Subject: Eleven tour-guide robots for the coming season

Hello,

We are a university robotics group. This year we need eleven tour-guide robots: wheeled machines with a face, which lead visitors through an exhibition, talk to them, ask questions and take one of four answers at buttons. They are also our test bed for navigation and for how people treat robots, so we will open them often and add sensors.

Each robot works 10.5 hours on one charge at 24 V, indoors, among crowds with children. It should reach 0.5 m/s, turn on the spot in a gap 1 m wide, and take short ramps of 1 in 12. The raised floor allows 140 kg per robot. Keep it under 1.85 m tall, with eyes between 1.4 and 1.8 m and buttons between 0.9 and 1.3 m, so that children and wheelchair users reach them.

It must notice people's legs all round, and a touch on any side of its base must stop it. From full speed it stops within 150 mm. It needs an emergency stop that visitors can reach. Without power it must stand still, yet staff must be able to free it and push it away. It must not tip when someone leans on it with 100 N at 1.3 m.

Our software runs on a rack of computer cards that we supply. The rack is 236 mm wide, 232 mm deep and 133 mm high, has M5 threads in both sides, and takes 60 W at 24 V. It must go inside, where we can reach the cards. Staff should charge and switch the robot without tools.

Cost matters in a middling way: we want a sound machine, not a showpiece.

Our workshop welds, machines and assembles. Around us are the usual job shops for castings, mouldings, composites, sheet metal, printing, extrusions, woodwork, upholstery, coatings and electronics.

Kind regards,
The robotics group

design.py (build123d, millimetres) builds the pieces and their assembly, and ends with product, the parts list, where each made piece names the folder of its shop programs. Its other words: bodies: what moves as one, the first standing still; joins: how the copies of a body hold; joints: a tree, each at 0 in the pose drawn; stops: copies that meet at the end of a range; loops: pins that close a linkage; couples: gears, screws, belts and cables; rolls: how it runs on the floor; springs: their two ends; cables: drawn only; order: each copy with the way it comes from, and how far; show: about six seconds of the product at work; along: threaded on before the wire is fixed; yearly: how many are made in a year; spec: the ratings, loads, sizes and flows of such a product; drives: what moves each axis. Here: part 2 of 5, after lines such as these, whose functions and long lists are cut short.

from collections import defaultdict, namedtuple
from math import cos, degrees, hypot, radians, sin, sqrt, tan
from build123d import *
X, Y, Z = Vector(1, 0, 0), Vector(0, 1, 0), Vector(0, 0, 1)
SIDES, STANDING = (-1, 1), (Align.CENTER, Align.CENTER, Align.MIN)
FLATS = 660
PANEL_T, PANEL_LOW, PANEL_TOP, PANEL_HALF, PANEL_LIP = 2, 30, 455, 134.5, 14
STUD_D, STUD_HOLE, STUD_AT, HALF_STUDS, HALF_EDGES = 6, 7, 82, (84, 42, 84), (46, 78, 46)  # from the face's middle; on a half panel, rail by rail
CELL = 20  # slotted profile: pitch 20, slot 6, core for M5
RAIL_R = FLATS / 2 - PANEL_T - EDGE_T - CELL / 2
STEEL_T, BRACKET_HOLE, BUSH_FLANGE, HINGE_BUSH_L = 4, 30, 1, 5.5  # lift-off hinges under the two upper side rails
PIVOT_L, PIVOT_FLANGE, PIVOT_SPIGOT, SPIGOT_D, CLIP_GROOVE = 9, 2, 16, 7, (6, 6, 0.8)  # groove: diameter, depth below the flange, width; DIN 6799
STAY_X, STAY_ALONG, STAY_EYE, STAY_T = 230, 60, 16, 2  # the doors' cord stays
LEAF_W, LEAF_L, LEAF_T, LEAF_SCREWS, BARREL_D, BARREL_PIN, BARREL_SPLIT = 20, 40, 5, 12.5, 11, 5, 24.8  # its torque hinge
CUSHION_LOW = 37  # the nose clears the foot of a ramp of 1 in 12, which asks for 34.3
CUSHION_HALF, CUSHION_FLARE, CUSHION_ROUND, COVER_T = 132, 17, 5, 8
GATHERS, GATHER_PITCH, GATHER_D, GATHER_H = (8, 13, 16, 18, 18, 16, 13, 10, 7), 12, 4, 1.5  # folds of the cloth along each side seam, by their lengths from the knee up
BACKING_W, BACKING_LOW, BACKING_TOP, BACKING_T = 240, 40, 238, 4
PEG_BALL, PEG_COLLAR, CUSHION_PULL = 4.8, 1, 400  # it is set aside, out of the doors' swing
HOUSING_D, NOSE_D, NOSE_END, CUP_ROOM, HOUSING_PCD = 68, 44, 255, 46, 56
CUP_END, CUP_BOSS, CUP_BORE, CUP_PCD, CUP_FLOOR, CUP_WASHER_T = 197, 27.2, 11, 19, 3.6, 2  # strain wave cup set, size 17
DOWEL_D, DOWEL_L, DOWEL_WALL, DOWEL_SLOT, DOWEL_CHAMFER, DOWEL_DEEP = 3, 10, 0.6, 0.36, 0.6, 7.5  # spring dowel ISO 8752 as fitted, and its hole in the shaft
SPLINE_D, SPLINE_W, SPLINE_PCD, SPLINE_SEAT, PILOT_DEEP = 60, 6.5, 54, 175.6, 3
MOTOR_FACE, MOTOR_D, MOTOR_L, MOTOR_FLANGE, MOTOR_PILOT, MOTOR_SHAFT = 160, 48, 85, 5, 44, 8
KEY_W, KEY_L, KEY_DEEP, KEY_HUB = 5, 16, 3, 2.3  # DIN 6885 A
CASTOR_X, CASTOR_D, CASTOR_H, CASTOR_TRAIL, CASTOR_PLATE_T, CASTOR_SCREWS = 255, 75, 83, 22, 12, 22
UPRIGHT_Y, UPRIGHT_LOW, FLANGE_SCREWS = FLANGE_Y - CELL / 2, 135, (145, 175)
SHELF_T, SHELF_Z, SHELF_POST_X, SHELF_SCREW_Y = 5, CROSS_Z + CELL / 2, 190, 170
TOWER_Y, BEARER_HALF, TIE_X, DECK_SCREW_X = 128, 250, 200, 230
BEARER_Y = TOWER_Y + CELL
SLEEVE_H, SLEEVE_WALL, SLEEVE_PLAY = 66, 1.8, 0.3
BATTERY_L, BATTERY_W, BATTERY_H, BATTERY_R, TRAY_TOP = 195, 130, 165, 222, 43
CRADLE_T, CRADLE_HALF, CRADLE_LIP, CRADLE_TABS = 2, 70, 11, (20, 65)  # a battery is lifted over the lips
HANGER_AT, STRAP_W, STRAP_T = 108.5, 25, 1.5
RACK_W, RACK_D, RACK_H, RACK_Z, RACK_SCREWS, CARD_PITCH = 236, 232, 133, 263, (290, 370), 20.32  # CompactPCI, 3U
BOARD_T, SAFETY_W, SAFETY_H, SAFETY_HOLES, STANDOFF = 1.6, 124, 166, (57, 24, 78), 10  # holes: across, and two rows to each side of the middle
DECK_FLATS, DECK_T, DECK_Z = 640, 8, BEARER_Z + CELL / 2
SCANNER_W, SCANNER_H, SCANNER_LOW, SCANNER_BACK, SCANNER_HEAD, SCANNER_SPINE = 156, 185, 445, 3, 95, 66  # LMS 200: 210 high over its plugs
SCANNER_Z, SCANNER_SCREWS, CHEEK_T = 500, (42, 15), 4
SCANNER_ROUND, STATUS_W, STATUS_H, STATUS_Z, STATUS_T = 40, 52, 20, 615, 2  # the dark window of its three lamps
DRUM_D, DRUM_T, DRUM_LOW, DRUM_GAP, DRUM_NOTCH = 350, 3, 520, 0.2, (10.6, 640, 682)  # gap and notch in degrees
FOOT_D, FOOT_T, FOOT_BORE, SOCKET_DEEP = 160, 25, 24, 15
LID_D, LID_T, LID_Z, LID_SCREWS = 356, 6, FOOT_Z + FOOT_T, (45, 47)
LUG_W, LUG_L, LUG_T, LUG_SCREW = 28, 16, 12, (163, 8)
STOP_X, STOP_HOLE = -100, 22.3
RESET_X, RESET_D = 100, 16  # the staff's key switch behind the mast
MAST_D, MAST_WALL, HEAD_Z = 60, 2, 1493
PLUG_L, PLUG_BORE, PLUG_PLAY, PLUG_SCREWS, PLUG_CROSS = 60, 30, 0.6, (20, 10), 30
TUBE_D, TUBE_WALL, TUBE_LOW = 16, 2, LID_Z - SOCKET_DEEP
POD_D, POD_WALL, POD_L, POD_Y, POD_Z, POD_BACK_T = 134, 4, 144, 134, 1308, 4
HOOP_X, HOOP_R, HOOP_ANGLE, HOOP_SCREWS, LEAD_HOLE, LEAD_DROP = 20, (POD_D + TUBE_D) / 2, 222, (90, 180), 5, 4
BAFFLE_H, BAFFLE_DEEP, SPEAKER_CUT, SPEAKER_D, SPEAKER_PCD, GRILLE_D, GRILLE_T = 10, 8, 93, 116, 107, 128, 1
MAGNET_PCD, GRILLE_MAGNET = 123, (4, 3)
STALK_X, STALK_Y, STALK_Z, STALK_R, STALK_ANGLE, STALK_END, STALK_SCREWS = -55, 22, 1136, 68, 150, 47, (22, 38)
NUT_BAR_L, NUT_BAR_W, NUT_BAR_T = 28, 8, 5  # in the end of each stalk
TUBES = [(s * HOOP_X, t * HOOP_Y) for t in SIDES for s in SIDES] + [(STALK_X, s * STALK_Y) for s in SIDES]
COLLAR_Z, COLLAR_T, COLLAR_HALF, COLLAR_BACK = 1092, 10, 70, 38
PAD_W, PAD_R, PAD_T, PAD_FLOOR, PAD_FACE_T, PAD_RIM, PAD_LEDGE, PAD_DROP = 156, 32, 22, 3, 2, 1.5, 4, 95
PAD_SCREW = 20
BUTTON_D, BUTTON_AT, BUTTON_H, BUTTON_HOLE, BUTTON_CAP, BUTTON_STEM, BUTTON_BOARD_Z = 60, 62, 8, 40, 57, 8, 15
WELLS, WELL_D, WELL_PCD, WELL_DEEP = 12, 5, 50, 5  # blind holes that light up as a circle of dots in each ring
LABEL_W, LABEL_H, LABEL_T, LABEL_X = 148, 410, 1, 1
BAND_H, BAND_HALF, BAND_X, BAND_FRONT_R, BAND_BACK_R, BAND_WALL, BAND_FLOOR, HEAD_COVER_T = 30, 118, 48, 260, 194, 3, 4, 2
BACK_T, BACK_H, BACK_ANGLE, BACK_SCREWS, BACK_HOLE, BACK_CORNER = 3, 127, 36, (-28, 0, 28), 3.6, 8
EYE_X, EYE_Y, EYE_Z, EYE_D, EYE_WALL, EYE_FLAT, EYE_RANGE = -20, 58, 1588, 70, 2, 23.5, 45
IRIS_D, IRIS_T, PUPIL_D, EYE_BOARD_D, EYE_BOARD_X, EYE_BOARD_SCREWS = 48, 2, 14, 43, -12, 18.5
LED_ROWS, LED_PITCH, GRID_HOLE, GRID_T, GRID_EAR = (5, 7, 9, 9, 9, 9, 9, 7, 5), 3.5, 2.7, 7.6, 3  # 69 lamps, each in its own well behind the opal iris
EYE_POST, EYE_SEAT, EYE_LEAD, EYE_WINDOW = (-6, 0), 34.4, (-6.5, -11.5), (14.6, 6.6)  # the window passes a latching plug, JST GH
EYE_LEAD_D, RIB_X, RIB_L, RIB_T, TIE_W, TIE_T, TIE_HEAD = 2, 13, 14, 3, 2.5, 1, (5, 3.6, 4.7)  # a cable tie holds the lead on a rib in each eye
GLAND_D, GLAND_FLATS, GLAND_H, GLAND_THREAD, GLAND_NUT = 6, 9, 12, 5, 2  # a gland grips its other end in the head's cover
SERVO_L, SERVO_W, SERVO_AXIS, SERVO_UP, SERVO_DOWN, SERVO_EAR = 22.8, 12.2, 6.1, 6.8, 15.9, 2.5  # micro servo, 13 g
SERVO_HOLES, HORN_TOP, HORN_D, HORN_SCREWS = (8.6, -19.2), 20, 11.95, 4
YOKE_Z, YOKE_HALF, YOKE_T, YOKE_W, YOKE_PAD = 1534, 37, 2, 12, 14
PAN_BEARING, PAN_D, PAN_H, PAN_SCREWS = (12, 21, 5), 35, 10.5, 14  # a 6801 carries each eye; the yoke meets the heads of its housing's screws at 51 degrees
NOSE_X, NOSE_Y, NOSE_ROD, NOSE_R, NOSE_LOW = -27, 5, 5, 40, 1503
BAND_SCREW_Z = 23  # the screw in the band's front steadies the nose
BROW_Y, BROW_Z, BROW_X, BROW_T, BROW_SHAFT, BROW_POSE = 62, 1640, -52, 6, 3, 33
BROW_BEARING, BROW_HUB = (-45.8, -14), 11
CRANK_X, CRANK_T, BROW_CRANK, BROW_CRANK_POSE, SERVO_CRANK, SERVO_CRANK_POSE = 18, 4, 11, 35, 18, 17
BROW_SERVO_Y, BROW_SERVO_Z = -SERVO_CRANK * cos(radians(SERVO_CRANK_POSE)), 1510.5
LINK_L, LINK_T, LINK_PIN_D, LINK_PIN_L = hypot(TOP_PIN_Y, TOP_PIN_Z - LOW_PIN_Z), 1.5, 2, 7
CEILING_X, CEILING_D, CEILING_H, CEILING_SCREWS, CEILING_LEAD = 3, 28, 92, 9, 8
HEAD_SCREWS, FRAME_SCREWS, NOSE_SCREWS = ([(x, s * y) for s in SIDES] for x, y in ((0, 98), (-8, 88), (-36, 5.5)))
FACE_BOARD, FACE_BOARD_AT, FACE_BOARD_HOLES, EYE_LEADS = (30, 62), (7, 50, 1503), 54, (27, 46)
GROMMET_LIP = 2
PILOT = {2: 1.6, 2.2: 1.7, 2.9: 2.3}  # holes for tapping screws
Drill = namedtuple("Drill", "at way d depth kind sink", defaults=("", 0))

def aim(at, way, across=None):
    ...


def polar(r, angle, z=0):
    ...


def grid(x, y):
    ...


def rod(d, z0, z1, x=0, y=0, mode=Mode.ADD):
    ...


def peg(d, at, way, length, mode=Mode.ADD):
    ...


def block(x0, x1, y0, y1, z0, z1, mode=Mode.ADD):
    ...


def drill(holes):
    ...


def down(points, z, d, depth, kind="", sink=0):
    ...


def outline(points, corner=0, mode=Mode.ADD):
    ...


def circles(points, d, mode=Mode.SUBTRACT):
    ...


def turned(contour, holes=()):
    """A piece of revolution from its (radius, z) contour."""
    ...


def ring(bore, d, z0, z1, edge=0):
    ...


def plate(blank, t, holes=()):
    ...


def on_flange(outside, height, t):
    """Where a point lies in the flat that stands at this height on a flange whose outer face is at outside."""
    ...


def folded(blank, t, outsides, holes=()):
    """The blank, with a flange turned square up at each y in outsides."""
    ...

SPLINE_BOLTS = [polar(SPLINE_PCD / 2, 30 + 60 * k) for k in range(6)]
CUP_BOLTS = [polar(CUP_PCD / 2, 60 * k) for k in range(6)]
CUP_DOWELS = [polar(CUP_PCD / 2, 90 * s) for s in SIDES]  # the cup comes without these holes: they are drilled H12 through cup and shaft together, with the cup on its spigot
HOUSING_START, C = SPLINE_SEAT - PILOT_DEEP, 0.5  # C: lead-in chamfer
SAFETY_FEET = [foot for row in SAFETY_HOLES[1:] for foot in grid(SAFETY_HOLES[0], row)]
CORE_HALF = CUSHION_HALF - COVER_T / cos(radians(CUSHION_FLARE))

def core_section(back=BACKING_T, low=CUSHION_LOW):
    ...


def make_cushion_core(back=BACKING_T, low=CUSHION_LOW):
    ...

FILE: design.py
def smooth_cushion():
    with BuildPart() as form:
        add(make_cushion_core(-20, 0))
        fillet([e for e in form.edges() if e.center().Y > -19 and e.center().Z > 1], CUSHION_ROUND)
    return form.part


def gathers(d):
    """Round ridges on the cushion's slope, running in from each side seam."""
    knee, ledge = (Vector(0, *point) for point in core_section()[2:4])
    slope, ridges = (ledge - knee).normalized(), []
    for k, length in enumerate(GATHERS, 1):
        with BuildPart(mode=Mode.PRIVATE) as ridge:
            with BuildSketch(Plane.XZ):
                SlotCenterToCenter(length, d, rotation=90)
                split(bisect_by=Plane.YZ)
            revolve(axis=Axis.Z)
        at = knee + slope * (k * GATHER_PITCH) + slope.cross(X) * (GATHER_H - GATHER_D / 2)
        middle = CORE_HALF + at.Y * tan(radians(CUSHION_FLARE)) - GATHER_PITCH - length / 2
        ridges += [aim(at + X * (s * middle), X, -slope.cross(X)) * ridge.part for s in SIDES]
    return ridges


def cushion_form():
    """The shape that the padded cloth draws the foam to."""
    with BuildPart() as form:
        add(smooth_cushion())
        add(gathers(GATHER_D))
        slope = max(form.faces(), key=lambda face: len(face.inner_wires()))
        fillet([e for root in slope.inner_wires() for e in root.edges()], COVER_T + 1)
    return form.part


def make_cushion_cover():
    smooth, pad = smooth_cushion(), cushion_form()
    with BuildPart() as cover:
        add(smooth)
        offset(amount=COVER_T, kind=Kind.ARC)
        add(gathers(GATHER_D + 2 * COVER_T))
        add(pad, mode=Mode.SUBTRACT)
        block(-200, 200, 0, 200, CUSHION_LOW, 300, Mode.INTERSECT)
    return cover.part


# ======== Deck, drum and lid

def make_deck():
    with BuildSketch() as blank:
        RegularPolygon(DECK_FLATS / 2, 8, major_radius=False, rotation=22.5)
        fillet(blank.vertices(), 4)
        RectangleRounded(2 * (SCANNER_W + SCANNER_BACK + 3), SCANNER_W + 8, 60, mode=Mode.SUBTRACT)
        RectangleRounded(84, 2 * TOWER_Y + CELL + 4, 6, mode=Mode.SUBTRACT)
        with Locations((0, -UPRIGHT_Y), (0, UPRIGHT_Y)):
            RectangleRounded(3 * CELL + 1.4, CELL + 1.4, 1, mode=Mode.SUBTRACT)
        circles(grid(DECK_SCREW_X, BEARER_Y), 6.5)
    return plate(blank.sketch, DECK_T)


def make_strut_sleeve():
    with BuildPart() as sleeve:
        with BuildSketch():
            RectangleRounded(3 * CELL + 2 * (SLEEVE_PLAY + SLEEVE_WALL), CELL + 2 * (SLEEVE_PLAY + SLEEVE_WALL), 2)
            Rectangle(3 * CELL + 2 * SLEEVE_PLAY, CELL + 2 * SLEEVE_PLAY, mode=Mode.SUBTRACT)
        extrude(amount=SLEEVE_H)
    return sleeve.part


DRUM_IN, DRUM_SCREW_Z, DRUM_SCREWS, DRUM_HOLE = DRUM_D / 2 - DRUM_T, LID_Z - LUG_T / 2 - 1, (-45, -15, 15, 45), 5


def make_drum_half():
    notch, low, high = DRUM_NOTCH
    with BuildPart() as drum:
        with BuildSketch(Plane.XZ.rotated((0, 0, DRUM_GAP - 90))):
            outline(ring(2 * DRUM_IN, DRUM_D, DRUM_LOW, LID_Z))
        revolve(axis=Axis.Z, revolution_arc=180 - 2 * DRUM_GAP)
        for start in (-90, 90 - notch):
            with BuildSketch(Plane.XZ.rotated((0, 0, start))):
                outline(ring(2 * DRUM_IN - 2, DRUM_D + 2, low, high))
            revolve(axis=Axis.Z, revolution_arc=notch, mode=Mode.SUBTRACT)
        drill([Drill(polar(DRUM_IN - 1, a, DRUM_SCREW_Z), polar(1, a), DRUM_HOLE, DRUM_T + 2) for a in DRUM_SCREWS])
    return drum.part


LUG_ANGLES = [turn + a for turn in (0, 180) for a in DRUM_SCREWS]
LUG_HOLES = down([LUG_SCREW], LUG_T, 4.5, LUG_T) + [Drill((DRUM_IN, 0, DRUM_SCREW_Z - LID_Z + LUG_T), -X, 4, LUG_L, "tap")]
LID_HOLES = down(grid(*LID_SCREWS), LID_T, 5.5, LID_T, sink=11.2) + down([Vector(*LUG_SCREW).rotate(Axis.Z, a) for a in LUG_ANGLES], LID_T, 4, LID_T, "tap")


def make_drum_lug():
    with BuildSketch() as blank:
        with Locations((DRUM_IN - LUG_L, 3)):
            Rectangle(2 * LUG_L, LUG_W, align=(Align.MIN, Align.CENTER))
        Circle(DRUM_IN, mode=Mode.INTERSECT)
        fillet(blank.vertices(), 2)
    return plate(blank.sketch, LUG_T, LUG_HOLES)


def make_lid():
    with BuildSketch() as blank:
        Circle(LID_D / 2)
        Circle(MAST_D / 2 + 0.3, mode=Mode.SUBTRACT)
        circles(TUBES, TUBE_D + 0.6)
        circles([(STOP_X, 0)], STOP_HOLE)
        circles([(RESET_X, 0)], RESET_D + 0.3)
    return plate(blank.sketch, LID_T, LID_HOLES)


# ======== Mast

SET_Z = FOOT_T - SOCKET_DEEP / 2
FOOT = ring(FOOT_BORE, FOOT_D, 0, FOOT_T, C)
FOOT_HOLES = down(TUBES, FOOT_T, TUBE_D + 0.1, SOCKET_DEEP, "flat") + down(TUBES, SET_Z - SOCKET_DEEP / 2, 10, FOOT_T - SOCKET_DEEP) + down(grid(*PLUG_SCREWS), FOOT_T, 5.5, FOOT_T) + down(grid(*LID_SCREWS), FOOT_T, 5, 12, "blind tap")
FOOT_SET_HOLES = [Drill(Vector(p).normalized() * (FOOT_D / 2) + Z * SET_Z, -Vector(p).normalized(), 5, FOOT_D / 2 - hypot(*p) - 5, "tap") for p in TUBES]
PLUG = ring(PLUG_BORE, MAST_D - 2 * MAST_WALL - PLUG_PLAY, 0, PLUG_L, 1)
PLUG_HOLES = [Drill((x, y, 0), Z, 5, 14, "blind tap") for x, y in grid(*PLUG_SCREWS)] + [Drill((s * (MAST_D / 2 - MAST_WALL), 0, PLUG_CROSS), X * -s, 5, 15, "tap") for s in SIDES]
MAST_L = HEAD_Z - LID_Z
MAST_HOLES = [Drill(way * (MAST_D / 2) + Z * z, -way, 5.5, 4) for axis, z in ((X, PLUG_CROSS), (Y, MAST_L - PLUG_CROSS)) for way in (axis, -axis)]
COLLAR_HOLES = down(TUBES, COLLAR_T, TUBE_D + 0.2, COLLAR_T) + [Drill((COLLAR_BACK, 0, COLLAR_T / 2), -X, 5, 10, "tap")]


def make_mast_foot():
    return turned(FOOT, FOOT_HOLES + FOOT_SET_HOLES)


def make_mast_plug():
    return turned(PLUG, PLUG_HOLES)


def make_mast():
    return turned(ring(MAST_D - 2 * MAST_WALL, MAST_D, 0, MAST_L), MAST_HOLES)


def make_collar():
    half = [(COLLAR_BACK, COLLAR_HALF), (-28, COLLAR_HALF), (STALK_X - 11, 28)]
    with BuildSketch() as blank:
        outline(half + [(x, -y) for x, y in half[::-1]], 11)
        Circle(MAST_D / 2 + 0.1, mode=Mode.SUBTRACT)
    return plate(blank.sketch, COLLAR_T, COLLAR_HOLES)


def bent(d, wall, straight, radius, angle, tail=0, holes=()):
    """A tube or rod that rises along z and bends toward +x."""
    with BuildPart() as piece:
        with BuildLine() as path:
            start, middle, end = (Vector(radius, 0, straight) + outward(a) * radius for a in (0, angle / 2, angle))
            Line((0, 0, 0), start)
            ThreePointArc(start, middle, end)
            if tail:
                Line(end, end + outward(angle + 90) * tail)
        with BuildSketch():
            Circle(d / 2)
            if wall:
                Circle(d / 2 - wall, mode=Mode.SUBTRACT)
        sweep(path=path.wire())
        drill(holes)
    return piece.part


def outward(angle):
    """From the middle of such a bend to the place that lies so far round it."""
    return Vector(-cos(radians(angle)), 0, sin(radians(angle)))


HOOP_L, STALK_L = POD_Z - TUBE_LOW, STALK_Z - TUBE_LOW
HOOP_HOLES = ([Drill(Vector(HOOP_R, 0, HOOP_L) + outward(a) * (HOOP_R + TUBE_D / 2 + 0.5), -outward(a), 4.5, TUBE_D + 2) for a in HOOP_SCREWS]
              + [Drill((TUBE_D / 2, 0, HOOP_L - LEAD_DROP), -X, LEAD_HOLE, 5)])
PAD_NORMAL, PAD_UP = outward(STALK_ANGLE), outward(STALK_ANGLE - 90)
BEND_END = Vector(STALK_R, 0, STALK_L) + PAD_NORMAL * STALK_R
STALK_HOLES = [Drill(BEND_END - PAD_UP * at - PAD_NORMAL * (TUBE_D / 2), PAD_NORMAL, 4.5, 4) for at in STALK_SCREWS]
NUT_BAR_HOLES = down([(-at, 0) for at in STALK_SCREWS], NUT_BAR_T, 4, NUT_BAR_T, "tap")
POD_HOLES = ([Drill(polar(POD_D / 2, 180 - a, s * HOOP_X), -polar(1, 180 - a), 4.5, POD_WALL + 2) for a in HOOP_SCREWS for s in SIDES]
             + [Drill((-POD_D / 2, -LEAD_DROP, s * HOOP_X), X, LEAD_HOLE, POD_WALL + 2) for s in SIDES])
MAGNETS = [polar(MAGNET_PCD / 2, 90 * k) for k in range(4)]
SPEAKER_BOLTS = [polar(SPEAKER_PCD / 2, 45 + 90 * k) for k in range(4)]


def make_hoop():
    return bent(TUBE_D, TUBE_WALL, HOOP_L, HOOP_R, HOOP_ANGLE, holes=HOOP_HOLES)


def make_stalk():
    return bent(TUBE_D, TUBE_WALL, STALK_L, STALK_R, STALK_ANGLE, STALK_END, STALK_HOLES)


def make_nut_bar():
    with BuildSketch() as blank:
        with Locations((-sum(STALK_SCREWS) / 2, 0)):
            RectangleRounded(NUT_BAR_L, NUT_BAR_W, 1)
    return plate(blank.sketch, NUT_BAR_T, NUT_BAR_HOLES)


def make_pod():
    return turned(ring(POD_D - 2 * POD_WALL, POD_D, -POD_L / 2, POD_L / 2), POD_HOLES)


def make_pod_back():
    with BuildSketch() as blank:
        Circle(POD_D / 2)
    return plate(blank.sketch, POD_BACK_T)


def make_baffle():
    spigot, room = POD_D / 2 - POD_WALL - 0.2, SPEAKER_D / 2 + 0.5
    return turned([(SPEAKER_CUT / 2, -BAFFLE_DEEP), (spigot - 1, -BAFFLE_DEEP), (spigot, 1 - BAFFLE_DEEP), (spigot, 0), (POD_D / 2, 0), (POD_D / 2, BAFFLE_H - 1.5), (POD_D / 2 - 1.5, BAFFLE_H),
                   (GRILLE_D / 2 + 0.2, BAFFLE_H), (GRILLE_D / 2 + 0.2, BAFFLE_H - GRILLE_T), (room, BAFFLE_H - GRILLE_T), (room, 0), (SPEAKER_CUT / 2, 0)],
                  down(SPEAKER_BOLTS, 0, PILOT[2.9], BAFFLE_DEEP) + down(MAGNETS, BAFFLE_H - GRILLE_T, GRILLE_MAGNET[0] + 0.3, GRILLE_MAGNET[1]))


def make_grille():
    with BuildSketch() as blank:
        Circle(GRILLE_D / 2)
        for r in range(10, 56, 5):
            web = degrees(3 / r)
            with PolarLocations(0, 4):
                SlotArc(Edge.make_circle(r, start_angle=web, end_angle=90 - web), 2.4, mode=Mode.SUBTRACT)
    return plate(blank.sketch, GRILLE_T)


def make_label():
    with BuildSketch() as blank:
        Rectangle(LABEL_W, LABEL_H, align=(Align.CENTER, Align.MIN))
    return plate(blank.sketch, LABEL_T)


# ======== Button pad: x runs up its slope, z out of its face

BUTTONS = [polar(BUTTON_AT, 90 * k) for k in range(4)]
PAD_SEAT, PAD_POST, PAD_NOTCH = PAD_T - PAD_FACE_T, 10, TUBE_D + 0.4
PAD_BOLTS = [(PAD_DROP - at, s * STALK_Y) for at in STALK_SCREWS for s in SIDES]
PAD_HOLES = down(PAD_BOLTS, PAD_FLOOR, 4.5, PAD_FLOOR) + down([(PAD_SCREW, 0)], PAD_SEAT, 3, 8, "blind tap")
BUTTON_RING = [(BUTTON_STEM / 2, BUTTON_BOARD_Z), (7, BUTTON_BOARD_Z), (7, PAD_SEAT - 0.5), (BUTTON_HOLE / 2 - 0.15, PAD_SEAT - 0.5), (BUTTON_HOLE / 2 - 0.15, PAD_T),
               (BUTTON_D / 2, PAD_T), (BUTTON_D / 2, PAD_T + BUTTON_H), (BUTTON_STEM / 2, PAD_T + BUTTON_H)]
BUTTON = [(0, BUTTON_BOARD_Z), (BUTTON_STEM / 2 - 0.1, BUTTON_BOARD_Z), (BUTTON_STEM / 2 - 0.1, PAD_T + BUTTON_H), (BUTTON_CAP / 2, PAD_T + BUTTON_H),
          (BUTTON_CAP / 2, PAD_T + BUTTON_H + 1.5), (BUTTON_CAP / 2 - 1, PAD_T + BUTTON_H + 2.5), (0, PAD_T + BUTTON_H + 2.5)]
BUTTON_HOLES = [Drill((0, 0, BUTTON_BOARD_Z), Z, 3, 8, "blind tap")]
RING_WELLS = [Drill(polar(WELL_PCD / 2, 360 * k / WELLS, PAD_T), Z, WELL_D, WELL_DEEP, "blind") for k in range(WELLS)]


def pad_square(inset):
    return RectangleRounded(PAD_W - 2 * inset, PAD_W - 2 * inset, PAD_R - inset, rotation=45)


def make_pad_tray():
    with BuildPart() as tray:
        with BuildSketch():
            pad_square(0)
        extrude(amount=PAD_T)
        with BuildSketch(Plane.XY.offset(PAD_SEAT)):
            pad_square(PAD_RIM)
        extrude(amount=PAD_FACE_T, mode=Mode.SUBTRACT)
        with BuildSketch(Plane.XY.offset(PAD_FLOOR)):
            pad_square(PAD_LEDGE)
            circles([(PAD_SCREW, 0)], PAD_POST)
            with Locations([(PAD_DROP - 10, s * STALK_Y) for s in SIDES]):
                Rectangle(50, PAD_NOTCH)
        extrude(amount=PAD_T, mode=Mode.SUBTRACT)
        drill(PAD_HOLES)
    return tray.part


def make_pad_face():
    with BuildSketch() as blank:
        pad_square(PAD_RIM + 0.2)
        circles(BUTTONS, BUTTON_HOLE)
        circles([(PAD_SCREW, 0)], 3.4)
    return plate(blank.sketch, PAD_FACE_T)


def make_button_ring():
    return turned(BUTTON_RING, RING_WELLS)


def make_button():
    return turned(BUTTON, BUTTON_HOLES)


# ======== Head

BACK_CENTRE = Vector(BAND_X - BAND_BACK_R, 0)
HEAD_BOLTS = [(y, x) for x, y in grid(*PLUG_SCREWS)]
BAND_HOLES = down([(0, 0)], BAND_FLOOR, 22, BAND_FLOOR) + down(HEAD_BOLTS, BAND_FLOOR, 5.5, BAND_FLOOR, sink=11.2) + down(FRAME_SCREWS + NOSE_SCREWS, BAND_FLOOR, 3, BAND_FLOOR, "tap")
BAND_BACK_HOLES = [Drill(BACK_CENTRE + polar(BAND_BACK_R, a, BAND_H / 2), -polar(1, a), 3, BAND_WALL + 1, "tap") for a in BACK_SCREWS]
BAND_FRONT_HOLE = Drill((-BAND_X, 0, BAND_SCREW_Z), X, 3.2, BAND_WALL + 1)
BAND_SEAT, FRAME_Z, FRAME_T = BAND_H - HEAD_COVER_T, HEAD_Z + BAND_FLOOR, 3
PAN_BOLTS = [(EYE_X + x, y) for x, y in grid(PAN_SCREWS, EYE_Y)]


def band_plan(inset):
    with BuildSketch() as plan:
        Rectangle(4 * BAND_X, 2 * (BAND_HALF - inset))
        circles([BACK_CENTRE], 2 * (BAND_BACK_R - inset), Mode.INTERSECT)
        circles([(BAND_FRONT_R - BAND_X, 0)], 2 * (BAND_FRONT_R - inset), Mode.INTERSECT)
        fillet([v for v in plan.vertices() if v.X < 0 and abs(v.Y) > 1], 22 - inset)
        fillet([v for v in plan.vertices() if v.X > 5 and abs(v.Y) > BAND_HALF - 4], 10 - inset)
    return plan.sketch


def make_head_band():
    with BuildPart() as band:
        extrude(band_plan(0), BAND_H)
        extrude(Pos(0, 0, BAND_SEAT) * band_plan(BAND_WALL / 2), HEAD_COVER_T, mode=Mode.SUBTRACT)
        extrude(Pos(0, 0, BAND_FLOOR) * band_plan(BAND_WALL), BAND_H, mode=Mode.SUBTRACT)
        drill([*BAND_HOLES, *BAND_BACK_HOLES, BAND_FRONT_HOLE])
    return band.part


def make_head_cover():
    plan = band_plan(BAND_WALL / 2 + 0.2)
    with BuildSketch() as blank:
        add(plan)
        circles([(EYE_X, s * EYE_Y) for s in SIDES], 20)
        circles([(NOSE_X, s * NOSE_Y) for s in SIDES], NOSE_ROD + 0.6)
        circles([(EYE_LEADS[0], s * EYE_LEADS[1]) for s in SIDES], GLAND_D + 0.2)
        circles([(CEILING_X, 0)], CEILING_LEAD)
        circles(HEAD_SCREWS + NOSE_SCREWS + PAN_BOLTS + [(CEILING_X, s * CEILING_SCREWS) for s in SIDES], 3.4)
        with Locations((CRANK_X + 2, 0)):
            RectangleRounded(40, 38, 3, align=(Align.MIN, Align.CENTER), mode=Mode.SUBTRACT)  # for the brow links
    return plate(blank.sketch, HEAD_COVER_T)


def make_head_back():
    with BuildPart() as back:
        with BuildSketch(Plane.XZ.rotated((0, 0, -BACK_ANGLE))):
            outline(ring(2 * BAND_BACK_R, 2 * (BAND_BACK_R + BACK_T), 0, BACK_H))
        revolve(axis=Axis.Z, revolution_arc=2 * BACK_ANGLE)
        fillet(back.edges().filter_by(GeomType.LINE).group_by(Axis.Z)[-1], BACK_CORNER)
        drill([Drill(polar(BAND_BACK_R - 1, a, BAND_H / 2), polar(1, a), BACK_HOLE, BACK_T + 2) for a in BACK_SCREWS])
    return back.part


SERVO_POSTS = [(SERVO_AXIS + 0.3, SERVO_HOLES[0] + 4), (SERVO_HOLES[1] - 4, SERVO_AXIS - SERVO_L - 0.3)]  # along the case, under its ears


def make_servo_frame():
    t, top, ears, wall = FRAME_T, BAND_SEAT - BAND_FLOOR, YOKE_Z - HORN_TOP - FRAME_Z, CRANK_X - HORN_TOP
    with BuildPart() as frame:
        with BuildSketch():
            half = [(-42, 10), (-29, 30), (-29, 83), (-8, 103), (6, 103), (16, 84)]
            outline(half + [(x, -y) for x, y in half[::-1]], 3)
            circles([(4, 4)], 16)
            circles(FRAME_SCREWS + NOSE_SCREWS, 3.4)
        extrude(amount=t)
        for x, y in HEAD_SCREWS:
            rod(8, 0, top, x, y)
        drill(down(HEAD_SCREWS, top, PILOT[2.9], 10))
        for s in SIDES:
            block(EYE_X - 6.5, EYE_X + 6.5, s * (EYE_Y - SERVO_POSTS[0][0]), s * (EYE_Y - SERVO_POSTS[1][1]), 0, t, Mode.SUBTRACT)
            for a, b in SERVO_POSTS:
                block(EYE_X - 6, EYE_X + 6, s * (EYE_Y - a), s * (EYE_Y - b), 0, ears)
            drill(down([(EYE_X, s * (EYE_Y - h)) for h in SERVO_HOLES], ears, PILOT[2], 9))
            x, y, z = FACE_BOARD_AT
            rod(6, 0, z - FRAME_Z, x, y + s * FACE_BOARD_HOLES / 2)
            drill(down([(x, y + s * FACE_BOARD_HOLES / 2)], z - FRAME_Z, PILOT[2.2], z - FRAME_Z))
        for (a, b), h in zip(SERVO_POSTS, SERVO_HOLES):
            block(wall - 7, wall, BROW_SERVO_Y + a, BROW_SERVO_Y + b, 0, BROW_SERVO_Z - FRAME_Z + 6)
            drill([Drill((wall, BROW_SERVO_Y + h, BROW_SERVO_Z - FRAME_Z), -X, PILOT[2], 7)])
    return frame.part


def make_nose_block():  # it lifts off with cover, rods and brows
    top, front = BAND_SEAT - BAND_FLOOR - FRAME_T, BAND_WALL - BAND_X + 0.2
    with BuildPart() as nose:
        block(front, NOSE_X + 6, -10, 10, 0, top)
        fillet(nose.edges().filter_by(Axis.Z), 2)
        drill([Drill((front, 0, BAND_SCREW_Z - BAND_FLOOR - FRAME_T), X, PILOT[2.9], 8)])
        drill(down(NOSE_SCREWS, top, 3.4, top) + down([(NOSE_X, s * NOSE_Y) for s in SIDES], top, NOSE_ROD + 0.3, HEAD_Z + BAND_SEAT - NOSE_LOW))
    return nose.part

PAN_SEAT_R, PAN_SEAT_Z = PAN_BEARING[1] / 2 - 0.005, PAN_H - PAN_BEARING[2]  # M7
PAN_HOUSING = [(PAN_SEAT_R - 0.8, 0), (PAN_D / 2 - C, 0), (PAN_D / 2, C), (PAN_D / 2, PAN_H - C), (PAN_D / 2 - C, PAN_H), (PAN_SEAT_R + 0.3, PAN_H), (PAN_SEAT_R, PAN_H - 0.3), (PAN_SEAT_R, PAN_SEAT_Z), (PAN_SEAT_R - 0.8, PAN_SEAT_Z)]
PAN_HOLES = down([(s * PAN_SCREWS, 0) for s in SIDES], PAN_H, 3.2, PAN_H)


def make_pan_housing():
    return turned(PAN_HOUSING, PAN_HOLES)


YOKE_H = EYE_Z - YOKE_Z
YOKE_ARM = on_flange(YOKE_HALF + YOKE_T, YOKE_H, YOKE_T)
YOKE_HOLES = down([(0, -YOKE_ARM)], YOKE_T, 3, YOKE_T, "tap")


def yoke_blank():
    with BuildSketch() as blank:
        Rectangle(YOKE_W, 2 * YOKE_ARM)
        circles([(0, -YOKE_ARM), (0, 0), (0, YOKE_ARM)], YOKE_PAD, Mode.ADD)
        circles([(s * HORN_SCREWS, y) for s in SIDES for y in (0, YOKE_ARM)], 2.2)
    return blank.sketch


def make_yoke():
    return folded(yoke_blank(), YOKE_T, [s * (YOKE_HALF + YOKE_T) for s in SIDES], YOKE_HOLES)


EYE_R, EYE_EARS = EYE_D / 2, YOKE_HALF - HORN_TOP
EYE_HOLES = [Drill((0, -EYE_SEAT, 0), Y, 7.05, 3, "flat")]  # seat of the 683 bearing
EYE_OPENINGS = [Drill((0, 23, 0), Y, 23, 15), Drill((0, 20, SERVO_HOLES[1]), Y, 5, 15)]  # for the servo's horn and for a driver


def make_eye_front():
    (y, z), (wide, high), edge = EYE_LEAD, EYE_WINDOW, EYE_LEAD[1] + EYE_LEAD_D / 2
    with BuildPart() as eye:
        Sphere(EYE_R, rotation=(0, 90, 0))
        block(-EYE_FLAT, 0, -EYE_R, EYE_R, -EYE_R, EYE_R, Mode.INTERSECT)
        with BuildPart(mode=Mode.SUBTRACT):
            Sphere(EYE_R - EYE_WALL, rotation=(0, 90, 0))
            block(-EYE_FLAT + IRIS_T + 1.5, 1, -EYE_R, EYE_R, -EYE_R, EYE_R, Mode.INTERSECT)
            block(-10, -8, -EYE_R, EYE_R, -EYE_R, EYE_R, Mode.SUBTRACT)  # the wall that carries board and servo
        with BuildPart():  # lip for the back shell
            peg(2 * (EYE_R - EYE_WALL) + 1, (-2, 0, 0), X, 2)
            peg(2 * (EYE_R - EYE_WALL) - 0.6, (0, 0, 0), X, 2)
            peg(2 * (EYE_R - EYE_WALL) - 3.6, (-2, 0, 0), X, 4, Mode.SUBTRACT)
        peg(12, (0, -EYE_SEAT, 0), Y, 7)
        block(-EYE_R, EYE_R, -EYE_R - 1, -EYE_SEAT, -10, 10, Mode.SUBTRACT)
        peg(7, (-8, *EYE_POST), X, 35)
        block(RIB_X - RIB_L / 2, RIB_X + RIB_L / 2, y - RIB_T / 2, y + RIB_T / 2, edge, EYE_POST[1])  # the lead's rib
        block(RIB_X - TIE_W / 2 - 0.6, RIB_X + TIE_W / 2 + 0.6, y - RIB_T, y + RIB_T, edge + RIB_T, edge + RIB_T + 2 * TIE_T, Mode.SUBTRACT)
        block(-11, -7, y - wide / 2, y + wide / 2, z - high / 2, z + high / 2, Mode.SUBTRACT)
        for (a, b), h in zip(SERVO_POSTS, SERVO_HOLES):
            block(-8, 4, EYE_EARS - 7, EYE_EARS, a, b)
            drill([Drill((0, EYE_EARS, h), -Y, PILOT[2], 7)])
        for s in SIDES:
            peg(6, (EYE_BOARD_X, 0, s * EYE_BOARD_SCREWS), X, 5.2)
            drill([Drill((EYE_BOARD_X, 0, s * EYE_BOARD_SCREWS), X, PILOT[2.2], 5.2)])
        drill([Drill((-EYE_FLAT, 0, 0), X, IRIS_D + 0.3, IRIS_T), Drill((-EYE_FLAT, 0, 0), X, EYE_BOARD_D + 2, 5),
               Drill((27, *EYE_POST), -X, PILOT[2.9], 10), Drill((0, -EYE_SEAT, 0), Y, 5.5, 7), *EYE_HOLES, *EYE_OPENINGS])
    return eye.part


def make_eye_back():
    with BuildPart() as eye:
        Sphere(EYE_R, rotation=(0, 90, 0))
        block(0, EYE_R, -EYE_R, EYE_R, -EYE_R, EYE_R, Mode.INTERSECT)
        with BuildPart(mode=Mode.SUBTRACT):
            Sphere(EYE_R - EYE_WALL, rotation=(0, 90, 0))
            peg(10, (27, *EYE_POST), X, 8, Mode.SUBTRACT)
        drill([Drill((27, *EYE_POST), X, 3.2, 3), Drill((30, *EYE_POST), X, 6.2, 6), Drill((25, *EYE_LEAD), X, 8, 10), Drill((0, -EYE_R, 0), Y, 12.6, 8), *EYE_OPENINGS])
    return eye.part


LEDS = [(row, column) for row, count in enumerate(LED_ROWS) for column in range((len(LED_ROWS) - count) // 2, (len(LED_ROWS) + count) // 2)]
LED_PLACES = [tuple(LED_PITCH * (k - len(LED_ROWS) // 2) for k in led) for led in LEDS]


def make_light_grid():
    with BuildPart() as wells:
        with BuildSketch():
            Circle(EYE_BOARD_D / 2)
            circles(LED_PLACES, GRID_HOLE)
            circles([(s * EYE_BOARD_SCREWS, 0) for s in SIDES], 2.5)
        extrude(amount=GRID_T)
        for s in SIDES:
            block(s * (EYE_BOARD_SCREWS - 2.3), s * EYE_R, -EYE_R, EYE_R, GRID_EAR, GRID_T, Mode.SUBTRACT)
    return wells.part


def make_blue_iris():
    with BuildSketch() as blank:
        Circle(IRIS_D / 2)
        Circle(PUPIL_D / 2 + 0.3, mode=Mode.SUBTRACT)
    return plate(blank.sketch, IRIS_T)


def make_opal_iris():
    with BuildSketch() as blank:
        Circle(IRIS_D / 2)
    return plate(blank.sketch, IRIS_T)


NOSE_L, NOSE_TAIL = BROW_Z - NOSE_R - NOSE_LOW, BROW_Y - 3.5 - NOSE_Y - NOSE_R
BROW_HOLES = down([(0, 0)], BROW_T, BROW_SHAFT + 0.05, BROW_T) + [Drill((0, -BROW_HUB / 2, BROW_T / 2), Y, 2, 4.4, "tap")]
BROW_CRANK_HOLES = down([(0, 0)], CRANK_T, BROW_SHAFT + 0.05, CRANK_T) + down([(BROW_CRANK, 0)], CRANK_T, LINK_PIN_D, CRANK_T, "ream") + [Drill((-BROW_HUB / 2, 0, CRANK_T / 2), X, 2, 4.4, "tap")]
SERVO_CRANK_HOLES = down([(SERVO_CRANK, 0)], CRANK_T, LINK_PIN_D, CRANK_T, "ream") + down([(0, s * HORN_SCREWS) for s in SIDES], CRANK_T, 2.2, CRANK_T)
LINK_HOLES = down([(0, 0), (LINK_L, 0)], LINK_T, LINK_PIN_D + 0.1, LINK_T)
LINK_PIN = [(0, -LINK_PIN_L), (0.75, -LINK_PIN_L), (LINK_PIN_D / 2 + 0.012, 0.5 - LINK_PIN_L), (LINK_PIN_D / 2 + 0.012, 0), (2, 0), (2, 1), (0, 1)]
BROW_SHAFT_L, BROW_SPACER_L, BROW_SPACER_D, BROW_SPACER_WALL = CRANK_X + CRANK_T - BROW_X, CRANK_X - BROW_BEARING[1] - 0.2, 4, 0.4
BROW_BEARING_HOLES = [Drill((BROW_BEARING[0], 0, 0), X, BROW_SHAFT + 0.1, BROW_BEARING[1] - BROW_BEARING[0], "ream")]


def make_nose_rod():
    return bent(NOSE_ROD, 0, NOSE_L, NOSE_R, 90, NOSE_TAIL)


def make_brow_bearing():  # its socket looks along -y
    with BuildPart() as bearing:
        peg(6.5, (BROW_BEARING[0], 0, 0), X, BROW_BEARING[1] - BROW_BEARING[0])
        peg(8, (NOSE_X, 4, 0), -Y, 16)
        drill([Drill((NOSE_X, -12, 0), Y, NOSE_ROD + 0.2, 8.5), *BROW_BEARING_HOLES])
    return bearing.part


def make_brow():  # +x is its inner end
    with BuildSketch() as blank:
        SlotArc(Edge.make_three_point_arc((42, 0), (0, 6), (-38, -1)), 7)
        Circle(BROW_HUB / 2)
    return plate(blank.sketch, BROW_T, BROW_HOLES)


def make_brow_shaft():
    return turned(ring(0, BROW_SHAFT, 0, BROW_SHAFT_L))


def make_brow_spacer():
    return turned(ring(BROW_SPACER_D - 2 * BROW_SPACER_WALL, BROW_SPACER_D, 0, BROW_SPACER_L))


def crank_blank(length, hub):
    with BuildSketch() as blank:
        Circle(hub / 2)
        with Locations((length / 2, 0)):
            SlotCenterToCenter(length, 6.5)
    return blank.sketch


def make_brow_crank():
    return plate(crank_blank(BROW_CRANK, BROW_HUB), CRANK_T, BROW_CRANK_HOLES)


def make_servo_crank():
    return plate(crank_blank(SERVO_CRANK, 14), CRANK_T, SERVO_CRANK_HOLES)


def make_brow_link():
    with BuildSketch() as blank:
        with Locations((LINK_L / 2, 0)):
            Rectangle(LINK_L, 3.5)
        circles([(0, 0), (LINK_L, 0)], 6, Mode.ADD)
    return plate(blank.sketch, LINK_T, LINK_HOLES)


def make_link_pin():
    return turned(LINK_PIN)


# ======== Circuit boards

def make_safety_board():
    with BuildSketch() as blank:
        RectangleRounded(SAFETY_W, SAFETY_H, 2)
        circles(SAFETY_FEET, 3.2)
    return plate(blank.sketch, BOARD_T)


def make_face_board():
    with BuildSketch() as blank:
        RectangleRounded(*FACE_BOARD, 2)
        circles([(0, s * FACE_BOARD_HOLES / 2) for s in SIDES], 2.4)
    return plate(blank.sketch, BOARD_T)


def make_button_board():
    with BuildSketch() as blank:
        for turn in (0, 90):
            Rectangle(2 * BUTTON_AT + 34, 24, rotation=turn)
        Rectangle(64, 64)
        fillet(blank.vertices(), 2)
        circles([(PAD_SCREW, 0)], PAD_POST + 2)
        circles(BUTTONS, 3.2)
    return plate(blank.sketch, BOARD_T)


def make_matrix_board():
    with BuildSketch() as blank:
        Circle(EYE_BOARD_D / 2)
        circles([(s * EYE_BOARD_SCREWS, 0) for s in SIDES], 2.4)
    return plate(blank.sketch, BOARD_T)


# ======== Bought: fasteners and bearings

HEADS = {"ISO4762": {3: (5.5, 3), 4: (7, 4), 5: (8.5, 5)}, "ISO7380": {3: (5.7, 1.65), 4: (7.6, 2.2), 5: (9.5, 2.75), 6: (10.5, 3.3)},
         "ISO7045": {2: (4, 1.6), 2.5: (5, 2.1), 3: (5.6, 2.4)}, "TAPPING": {2: (3.8, 1.66), 2.2: (4.2, 1.83), 2.9: (5.5, 2.41)}}
STANDARDS = {"Cap screw": "ISO4762", "Button screw": "ISO7380", "Washer screw": "ISO10644", "Sunk screw": "ISO10642", "Pan screw": "ISO7045", "Set screw": "ISO4026", "Tapping screw": "TAPPING"}
CAPTIVE_T = 1  # this washer is three diameters across, and lies on both walls of a slot
NUT_H, THIN_NUT_H, SMALL_NUT, SMALL_WASHER = 6.8, 4, (7, 3.2), (4.3, 9, 0.8)
HAMMER_L, HAMMER_W, HAMMER_H, HAMMER_NECK = 5.8, 10, 3.1, 1.3
WASHER_T, GUIDE_ROD_L = 1, 140


def hexagon(flats, z0, z1, mode=Mode.ADD):
    with BuildSketch(Plane.XY.offset(z0)) as section:
        RegularPolygon(flats / 2, 6, major_radius=False)
    extrude(section.sketch, z1 - z0, dir=Z, mode=mode)


def screw_sizes(name):
    kind, size = name.rsplit(" ", 1)
    return STANDARDS[kind], *(float(n) for n in size.strip("M").split("x"))


def make_screw(name):
    standard, d, length = screw_sizes(name)
    if standard == "ISO10644":
        with BuildPart() as screw:
            add(Pos(0, 0, CAPTIVE_T) * make_screw(name.replace("Washer", "Button")))
            rod(3 * d, 0, CAPTIVE_T)
        return screw.part
    across, high = HEADS[standard][d] if standard in HEADS else (2.24 * d, 0)
    head = {"ISO4762": [(d / 2, 0), (across / 2, 0), (across / 2, high - 0.4), (across / 2 - 0.4, high)], "ISO4026": [(d / 2, 0)], "ISO10642": [(d / 2, (d - across) / 2), (across / 2, 0)]}
    dome = [(d / 2, 0), (across / 2, 0), (across / 2, 0.25 * high), (0.4 * across, 0.7 * high), (0.27 * across, high)]
    with BuildPart() as screw:
        add(turned([(0, -length), (d / 2, -length), *head.get(standard, dome), (0, high)]))
        if standard in ("ISO7045", "TAPPING"):
            block(-d / 2, d / 2, -d / 10, d / 10, high / 2, high, Mode.SUBTRACT)
            block(-d / 10, d / 10, -d / 2, d / 2, high / 2, high, Mode.SUBTRACT)
        else:
            hexagon({"ISO4762": 0.8, "ISO4026": 0.5}.get(standard, 0.6) * d, high - 0.4 * d, high, Mode.SUBTRACT)
    return screw.part


def make_nut(d, flats, height):
    with BuildPart() as nut:
        hexagon(flats, 0, height)
        rod(d, 0, height, mode=Mode.SUBTRACT)
    return nut.part


def make_ring(bore, d, height):
    return turned(ring(bore, d, 0, height))


def make_guide_rod():
    return turned(ring(0, 8, -GUIDE_ROD_L, 0))


def make_hammer_nut():
    with BuildPart() as nut:
        block(-HAMMER_L / 2, HAMMER_L / 2, -HAMMER_W / 2, HAMMER_W / 2, -HAMMER_H, 0)
        chamfer(nut.edges().filter_by(Axis.X).group_by(Axis.Z)[0], 1)
        block(-HAMMER_L / 2, HAMMER_L / 2, -HAMMER_L / 2, HAMMER_L / 2, 0, HAMMER_NECK)
        rod(5, -HAMMER_H, HAMMER_NECK, mode=Mode.SUBTRACT)
    return nut.part


def make_standoff():
    with BuildPart() as standoff:
        hexagon(5.5, 0, STANDOFF)
        rod(3, -6, 0)
        rod(3, STANDOFF - 6, STANDOFF, mode=Mode.SUBTRACT)
    return standoff.part


def make_bush(bore, d, length, flange):
    return turned([(bore / 2, BUSH_FLANGE - length), (d / 2, BUSH_FLANGE - length), (d / 2, 0), (flange / 2, 0), (flange / 2, BUSH_FLANGE), (bore / 2, BUSH_FLANGE)])


def make_grommet(hole, bore, flange, wall):
    lip = GROMMET_LIP
    return turned([(bore / 2, -lip), (flange / 2 - 1, -lip), (flange / 2, 0), (hole / 2, 0), (hole / 2, wall), (flange / 2, wall), (flange / 2 - 1, wall + lip), (bore / 2, wall + lip)])


def make_circlip():
    with BuildSketch() as blank:
        Circle(6)
        Circle(CLIP_GROOVE[0] / 2, mode=Mode.SUBTRACT)
        outline([(0, -2.6), (3, -2.6), (7, -4), (7, 4), (3, 2.6), (0, 2.6)], mode=Mode.SUBTRACT)
    return plate(blank.sketch, 0.7)


STUD_L = FLATS / 2 - PANEL_T - RAIL_R + CELL / 2
STUD_HOLES = down([(0, 0)], STUD_L, 4, 11, "tap")
PIN_SHOULDER, PIN_HEAD, PIN_THREAD = (5, 6), (9, 4), 8  # ISO 7379 form, on M4


def make_weld_stud():
    return turned([(0, 0), (STUD_D / 2, 0), (STUD_D / 2, STUD_L - C), (STUD_D / 2 - C, STUD_L), (0, STUD_L)], STUD_HOLES)


def make_ball_stud():
    neck, ball = PEG_COLLAR + 2 * GROMMET_LIP + PANEL_T, PEG_BALL / 2
    with BuildPart() as stud:
        add(turned([(0, -BACKING_T), (2, -BACKING_T), (2, neck), (ball, neck + 1), (ball, neck + 2), (1, neck + 4), (0, neck + 4)]))
        hexagon(7, 0, PEG_COLLAR)
    return stud.part


def make_strike_pin():
    (d, length), (across, high) = PIN_SHOULDER, PIN_HEAD
    with BuildPart() as pin:
        add(turned([(0, -PIN_THREAD), (2, -PIN_THREAD), (2, 0), (d / 2, 0), (d / 2, length), (across / 2, length), (across / 2, length + high), (0, length + high)]))
        hexagon(2.5, length + high - 2, length + high, Mode.SUBTRACT)
    return pin.part


def make_stay_eye():
    with BuildPart() as eye:
        with BuildSketch():
            Circle(6)
            Rectangle(STAY_EYE, 6, align=(Align.MIN, Align.CENTER))
            Circle(5.3 / 2, mode=Mode.SUBTRACT)
        extrude(amount=STAY_T)
    return eye.part


def make_cable_clip():
    r = LOOM_D / 2 + CLIP_T
    with BuildPart() as clip:
        peg(2 * r, (0, -CLIP_W / 2, r), Y, CLIP_W)
        block(0, CLIP_SCREW + 6, -CLIP_W / 2, CLIP_W / 2, 0, CLIP_LEGS)
        drill([Drill((0, -CLIP_W / 2, r), Y, LOOM_D, CLIP_W), *down([(CLIP_SCREW, 0)], CLIP_LEGS, 5.3, CLIP_LEGS)])
    return clip.part


def make_lead_bush():
    return turned([(1.5, -1), (4, -1), (4, 0), (LEAD_HOLE / 2, 0), (LEAD_HOLE / 2, 7), (1.5, 7)])


def make_gland():
    with BuildPart() as gland:
        add(turned(ring(0, GLAND_FLATS - 1, 0, GLAND_H, 1)))
        hexagon(GLAND_FLATS, 0, 3)
        hexagon(GLAND_FLATS, GLAND_H / 2, GLAND_H - 2)
        rod(GLAND_D, -GLAND_THREAD, 0)
        rod(EYE_LEAD_D + 0.2, -GLAND_THREAD, GLAND_H, mode=Mode.SUBTRACT)
    return gland.part


def make_cable_tie():  # closed round a rib's edge and the lead on it
    long, top, (length, high, wide) = RIB_T + EYE_LEAD_D, RIB_T / 2 + TIE_T, TIE_HEAD
    with BuildPart() as tie:
        with BuildSketch():
            RectangleRounded(long + 2 * TIE_T, RIB_T + 2 * TIE_T, TIE_T)
            Rectangle(long, RIB_T, mode=Mode.SUBTRACT)
        extrude(amount=TIE_W / 2, both=True)
        block(-length / 2, length / 2, top, top + high, -wide / 2, wide / 2)
        block(-TIE_T, TIE_T, top, top + high, -TIE_W / 2 - 0.3, TIE_W / 2 + 0.3, Mode.SUBTRACT)
        block(-TIE_T / 2, TIE_T / 2, top, top + high, -TIE_W / 2, TIE_W / 2)  # the tail, cut flush
    return tie.part


def make_leaf(side):
    """The fixed (-1) or moving (1) leaf of the torque hinge; the pin runs along y."""
    r, split_y = BARREL_D / 2, BARREL_SPLIT - LEAF_L / 2
    low, high = (-LEAF_L / 2, split_y) if side < 0 else (split_y + 0.2, LEAF_L / 2)
    with BuildPart() as leaf:
        block(side * (r + 0.3), side * LEAF_W, -LEAF_L / 2, LEAF_L / 2, 0, LEAF_T)
        fillet(leaf.edges().filter_by(Axis.Z).sort_by(lambda e: side * e.center().X)[-2:], 3)
        block(0, side * (r + 1), low, high, 0, LEAF_T)
        peg(BARREL_D, (0, low, r), Y, high - low)
        if side < 0:
            peg(BARREL_PIN, (0, low, r), Y, LEAF_L - 0.5)
        else:
            peg(BARREL_PIN + 0.04, (0, low, r), Y, high - low, Mode.SUBTRACT)
        drill(down([(side * LEAF_SCREWS, s * LEAF_SCREWS) for s in SIDES], LEAF_T, 4.3, LEAF_T, sink=2.24 * 4))
    return leaf.part


def make_lock_nut_m4():
    with BuildPart() as nut:
        add(make_nut(4, *SMALL_NUT))
        add(make_ring(4, 6.4, 5))
    return nut.part


def make_key():
    with BuildPart() as key:
        with BuildSketch():
            SlotOverall(KEY_L, KEY_W)
        extrude(amount=KEY_W)
    return key.part


# ======== Bought: drives and castors

TEETH_D, CUP_WALL, CUP_DEEP, WAVE_HUB, WAVE_TOP, WAVE_SCREWS = 43.2, 0.6, CUP_END - SPLINE_SEAT, 18.8, 11.1, 8.8
WAVE_HOLES = [Drill(way * (MOTOR_SHAFT / 2) + Z * WAVE_SCREWS, way, 3, (WAVE_HUB - MOTOR_SHAFT) / 2, "tap") for way in (X, Y)]
MOTOR_BACK, ENCODER_D, ENCODER_L, MOTOR_PLUG, ENCODER_PLUG = MOTOR_FACE - MOTOR_L, 38, 25, (32, 88), (25, 62)
ROTOR_END = SPLINE_SEAT - 0.3
ROTOR_HOLES = down([(0, 0)], ROTOR_END, 4, 9, "tap")
CASTOR_STEM, CASTOR_WHEEL = 15, (11, 28)


def make_circular_spline():
    return turned(ring(TEETH_D + 0.1, SPLINE_D, 0, SPLINE_W, C), down([polar(SPLINE_PCD / 2, 30 * k) for k in range(12)], SPLINE_W, 3.5, SPLINE_W))


def make_flexspline():
    r, low, boss = TEETH_D / 2 - 0.15, -CUP_DEEP, CUP_BOSS / 2
    return turned([(CUP_BORE / 2, low), (boss, low), (boss, low + 0.3), (r - 2, low + 0.3), (r, low + 2), (r, SPLINE_W), (r - CUP_WALL, SPLINE_W), (r - CUP_WALL, low + 2.3), (r - 2.3, low + 0.9),
                   (boss, low + 0.9), (boss, low + CUP_FLOOR), (CUP_BORE / 2, low + CUP_FLOOR)], down(CUP_BOLTS, low + CUP_FLOOR, 3.5, CUP_FLOOR) + down(CUP_DOWELS, low + CUP_FLOOR, DOWEL_D, CUP_FLOOR))


def make_dowel():
    with BuildPart() as pin:
        with Locations((0, 0, -DOWEL_L / 2)):
            Cylinder(DOWEL_D / 2, DOWEL_L)
            chamfer(pin.edges().filter_by(GeomType.CIRCLE), DOWEL_CHAMFER, 0.5 * DOWEL_WALL)
            Cylinder(DOWEL_D / 2 - DOWEL_WALL, DOWEL_L, mode=Mode.SUBTRACT)
        with Locations((0, -DOWEL_D / 2, -DOWEL_L / 2)):
            Box(DOWEL_SLOT, DOWEL_D, DOWEL_L, mode=Mode.SUBTRACT)
    return pin.part


def make_wave_generator():
    r = TEETH_D / 2 - CUP_WALL - 0.4
    with BuildPart() as plug:
        add(turned([(MOTOR_SHAFT / 2, 0), (r, 0), (r, SPLINE_W), (r - 2, SPLINE_W), (r - 2, 4), (r - 4, 4), (r - 4, SPLINE_W), (WAVE_HUB / 2, SPLINE_W), (WAVE_HUB / 2, WAVE_TOP), (MOTOR_SHAFT / 2, WAVE_TOP)]))
        drill([Drill(Z * WAVE_SCREWS, hole.way, 3, WAVE_HUB) for hole in WAVE_HOLES])
    return plug.part


def make_motor():
    with BuildPart() as motor:
        rod(HOUSING_D, MOTOR_FACE - MOTOR_FLANGE, MOTOR_FACE)
        rod(MOTOR_PILOT, MOTOR_FACE, MOTOR_FACE + PILOT_DEEP)
        rod(MOTOR_D, MOTOR_BACK, MOTOR_FACE)
        rod(ENCODER_D, MOTOR_BACK - ENCODER_L, MOTOR_BACK)
        peg(14, Z * MOTOR_PLUG[1], X, MOTOR_PLUG[0])
        peg(10, Z * ENCODER_PLUG[1], X, ENCODER_PLUG[0])
        rod(MOTOR_SHAFT + 2.1, MOTOR_BACK, MOTOR_FACE + PILOT_DEEP, mode=Mode.SUBTRACT)
        rod(25, MOTOR_BACK + 20, MOTOR_FACE - 15, mode=Mode.SUBTRACT)
        drill(down(SPLINE_BOLTS, MOTOR_FACE, 3.4, MOTOR_FLANGE))
    return motor.part


def make_rotor():
    with BuildPart() as rotor:
        rod(MOTOR_SHAFT, MOTOR_FACE, ROTOR_END)
        rod(MOTOR_SHAFT + 2, MOTOR_BACK + 1, SPLINE_SEAT - WAVE_TOP)
        rod(24, MOTOR_BACK + 20.1, MOTOR_FACE - 15.1)
        drill(ROTOR_HOLES)
    return rotor.part


def make_castor_stem():
    with BuildPart() as stem:
        rod(10, -20, CASTOR_STEM)
        hexagon(17, -4, 0)
        rod(20, -7, -4)
    return stem.part


def make_castor_body():
    axle, half = (CASTOR_TRAIL, CASTOR_D / 2 - CASTOR_H), CASTOR_WHEEL[0] - 0.5
    with BuildPart() as body:
        with BuildSketch(Plane.XZ):
            outline([(-11, -7), (11, -7), (axle[0] + 14, axle[1]), (axle[0], axle[1] - 14), (-11, -28)], 4)
            circles([axle], 8.1)
        extrude(amount=half, both=True)
        rod(10.1, -21, 0, mode=Mode.SUBTRACT)
    return body.part


def make_castor_wheels():
    a, b, r = *CASTOR_WHEEL, CASTOR_D / 2
    half = [(4, a), (r - 3, a), (r, a + 3), (r, b - 4), (r - 4, b), (12, b), (10, b - 2), (0, b - 2)]
    return turned([(x, -z) for x, z in half[::-1]] + half)


# ======== Bought: supply, computers and sensors

TERMINAL_AT, TERMINAL_D, TERMINAL_H = (-45, 70), 12, 3  # the plus post lies at +y
LUG_TAB, LUG_END, POST_FUSE, BOOT_BORE, BOOT_D, BOOT_H = 1, 26, (14, 46, 16, 10), 11.6, 17, 9.5  # the fuse's case lies beside the post: from, to, wide, high
BATTERY_PLUG, BATTERY_PLUG_AT, PLUG_POLES = (41, 16, 8.5), (15, 35), 4
POST_HOLES = down([(TERMINAL_AT[0], s * TERMINAL_AT[1]) for s in SIDES], BATTERY_H + TERMINAL_H, 6, 9, "tap")
RACK_BACK, RACK_WALL, CARD_L, CARD_H, CARD_PANEL, SOCKET_H, SOCKETS = 6, 6, 160, 100, 2.5, 6, (-36, -12, 12, 36)
CARDS = {"Supply card": (0, 2), "Pentium card": (2, 2), "Eye grabber": (4, 1), "Frame grabber": (5, 1), "Serial card": (6, 1), "Encoder card": (7, 1), "I-O card": (8, 1), "PowerPC card": (9, 2)}  # first slot, slots
FAN_W, FAN_T, FAN_SCREWS, FAN_FLANGE, FAN_BORE, FAN_HUB, FAN_ARM, FAN_X = 120, 25, 105, 4, 115.6, 42, 3.4, RACK_BACK - RACK_D + CARD_L / 2
GUARD_WIRE, GUARD_PITCH, GUARD_RINGS = 1.6, 7, 8
FAN_HOLES = [Drill((FAN_X + x, y, 0), Z, 4, 8, "tap") for x, y in grid(FAN_SCREWS / 2, FAN_SCREWS / 2)]
CARD_SCREWS = 122.5  # IEC 60297, 3U
CARD_Y = {name: (first + slots / 2 - 5.5) * CARD_PITCH for name, (first, slots) in CARDS.items()}
CARD_HOLES = [Drill((RACK_BACK - RACK_D, y, (RACK_H + s * CARD_SCREWS) / 2), X, 2.5, 9, "tap") for y in CARD_Y.values() for s in SIDES]
RACK_HOLES = [Drill((0, s * RACK_W / 2, z - RACK_Z), Y * -s, 5, 10, "tap") for s in SIDES for z in RACK_SCREWS] + CARD_HOLES + FAN_HOLES
AMPLIFIER_T, FOOT_FLANGE = 28, 3
SCANNER_HOLES = [Drill((SCANNER_SCREWS[0] - SCANNER_BACK, s * SCANNER_W / 2, SCANNER_Z - SCANNER_LOW + t * SCANNER_SCREWS[1]), Y * -s, 5, 10, "tap") for s in SIDES for t in SIDES]
SCANNER_PLUG, SCANNER_PLUG_AT = (34, 40, 25), (50, 52)
STATUS_SEAT = Plane((SCANNER_W - STATUS_T, 0, STATUS_Z - SCANNER_LOW), x_dir=Y, z_dir=X)
LOOM_D, CLIP_W, CLIP_T, CLIP_LEGS, CLIP_SCREW, CLIP_Z = 13, 12, 1.4, 3, 14.5, (545, 618)


def make_battery():
    with BuildPart() as battery:
        with BuildSketch():
            RectangleRounded(BATTERY_W, BATTERY_L, 4)
        extrude(amount=BATTERY_H)
        for s in SIDES:
            rod(TERMINAL_D, BATTERY_H, BATTERY_H + TERMINAL_H, TERMINAL_AT[0], s * TERMINAL_AT[1])
        drill(POST_HOLES)
    return battery.part


def post_tab():
    with BuildSketch() as blank:
        Circle(TERMINAL_D / 2)
        Rectangle(POST_FUSE[0] + 1, 7, align=(Align.MIN, Align.CENTER))
        Circle(6.4 / 2, mode=Mode.SUBTRACT)
    return blank.sketch


def make_terminal_fuse():  # the screw holds its inner tab only; the lead is crimped to the outer one, in the case
    start, end, wide, high = POST_FUSE
    with BuildPart() as fuse:
        extrude(post_tab(), LUG_TAB)
        block(start, end, -wide / 2, wide / 2, -TERMINAL_H, high - TERMINAL_H)
    return fuse.part


def make_ring_terminal():
    with BuildPart() as lug:
        extrude(post_tab(), LUG_TAB)
        peg(6.7, (POST_FUSE[0], 0, LUG_TAB), X, LUG_END - POST_FUSE[0])
    return lug.part


def make_terminal_boot():
    with BuildPart() as boot:
        add(turned([(0, 0), (BOOT_D / 2, 0), (BOOT_D / 2, BOOT_H - 2), (BOOT_D / 2 - 2, BOOT_H), (0, BOOT_H)]))
        block(0, POST_FUSE[0], -5.5, 5.5, 0, 6)
        rod(BOOT_BORE, 0, BOOT_H - 1.5, mode=Mode.SUBTRACT)
        block(0, POST_FUSE[0], -3.5, 3.5, 0, TERMINAL_H + LUG_TAB, Mode.SUBTRACT)
    return boot.part


def make_battery_plug():
    with BuildPart() as plug:
        Box(*BATTERY_PLUG, align=STANDING)
        chamfer(plug.edges().filter_by(Axis.X), 1)
    return plug.part


def make_strap():
    w, h = BATTERY_W / 2, BATTERY_H + CRADLE_T + SHELF_T
    with BuildPart() as strap:
        block(-w - STRAP_T, w + STRAP_T, -STRAP_W / 2, STRAP_W / 2, -STRAP_T, h + STRAP_T)
        block(-w, w, -STRAP_W, STRAP_W, 0, h, Mode.SUBTRACT)
    return strap.part
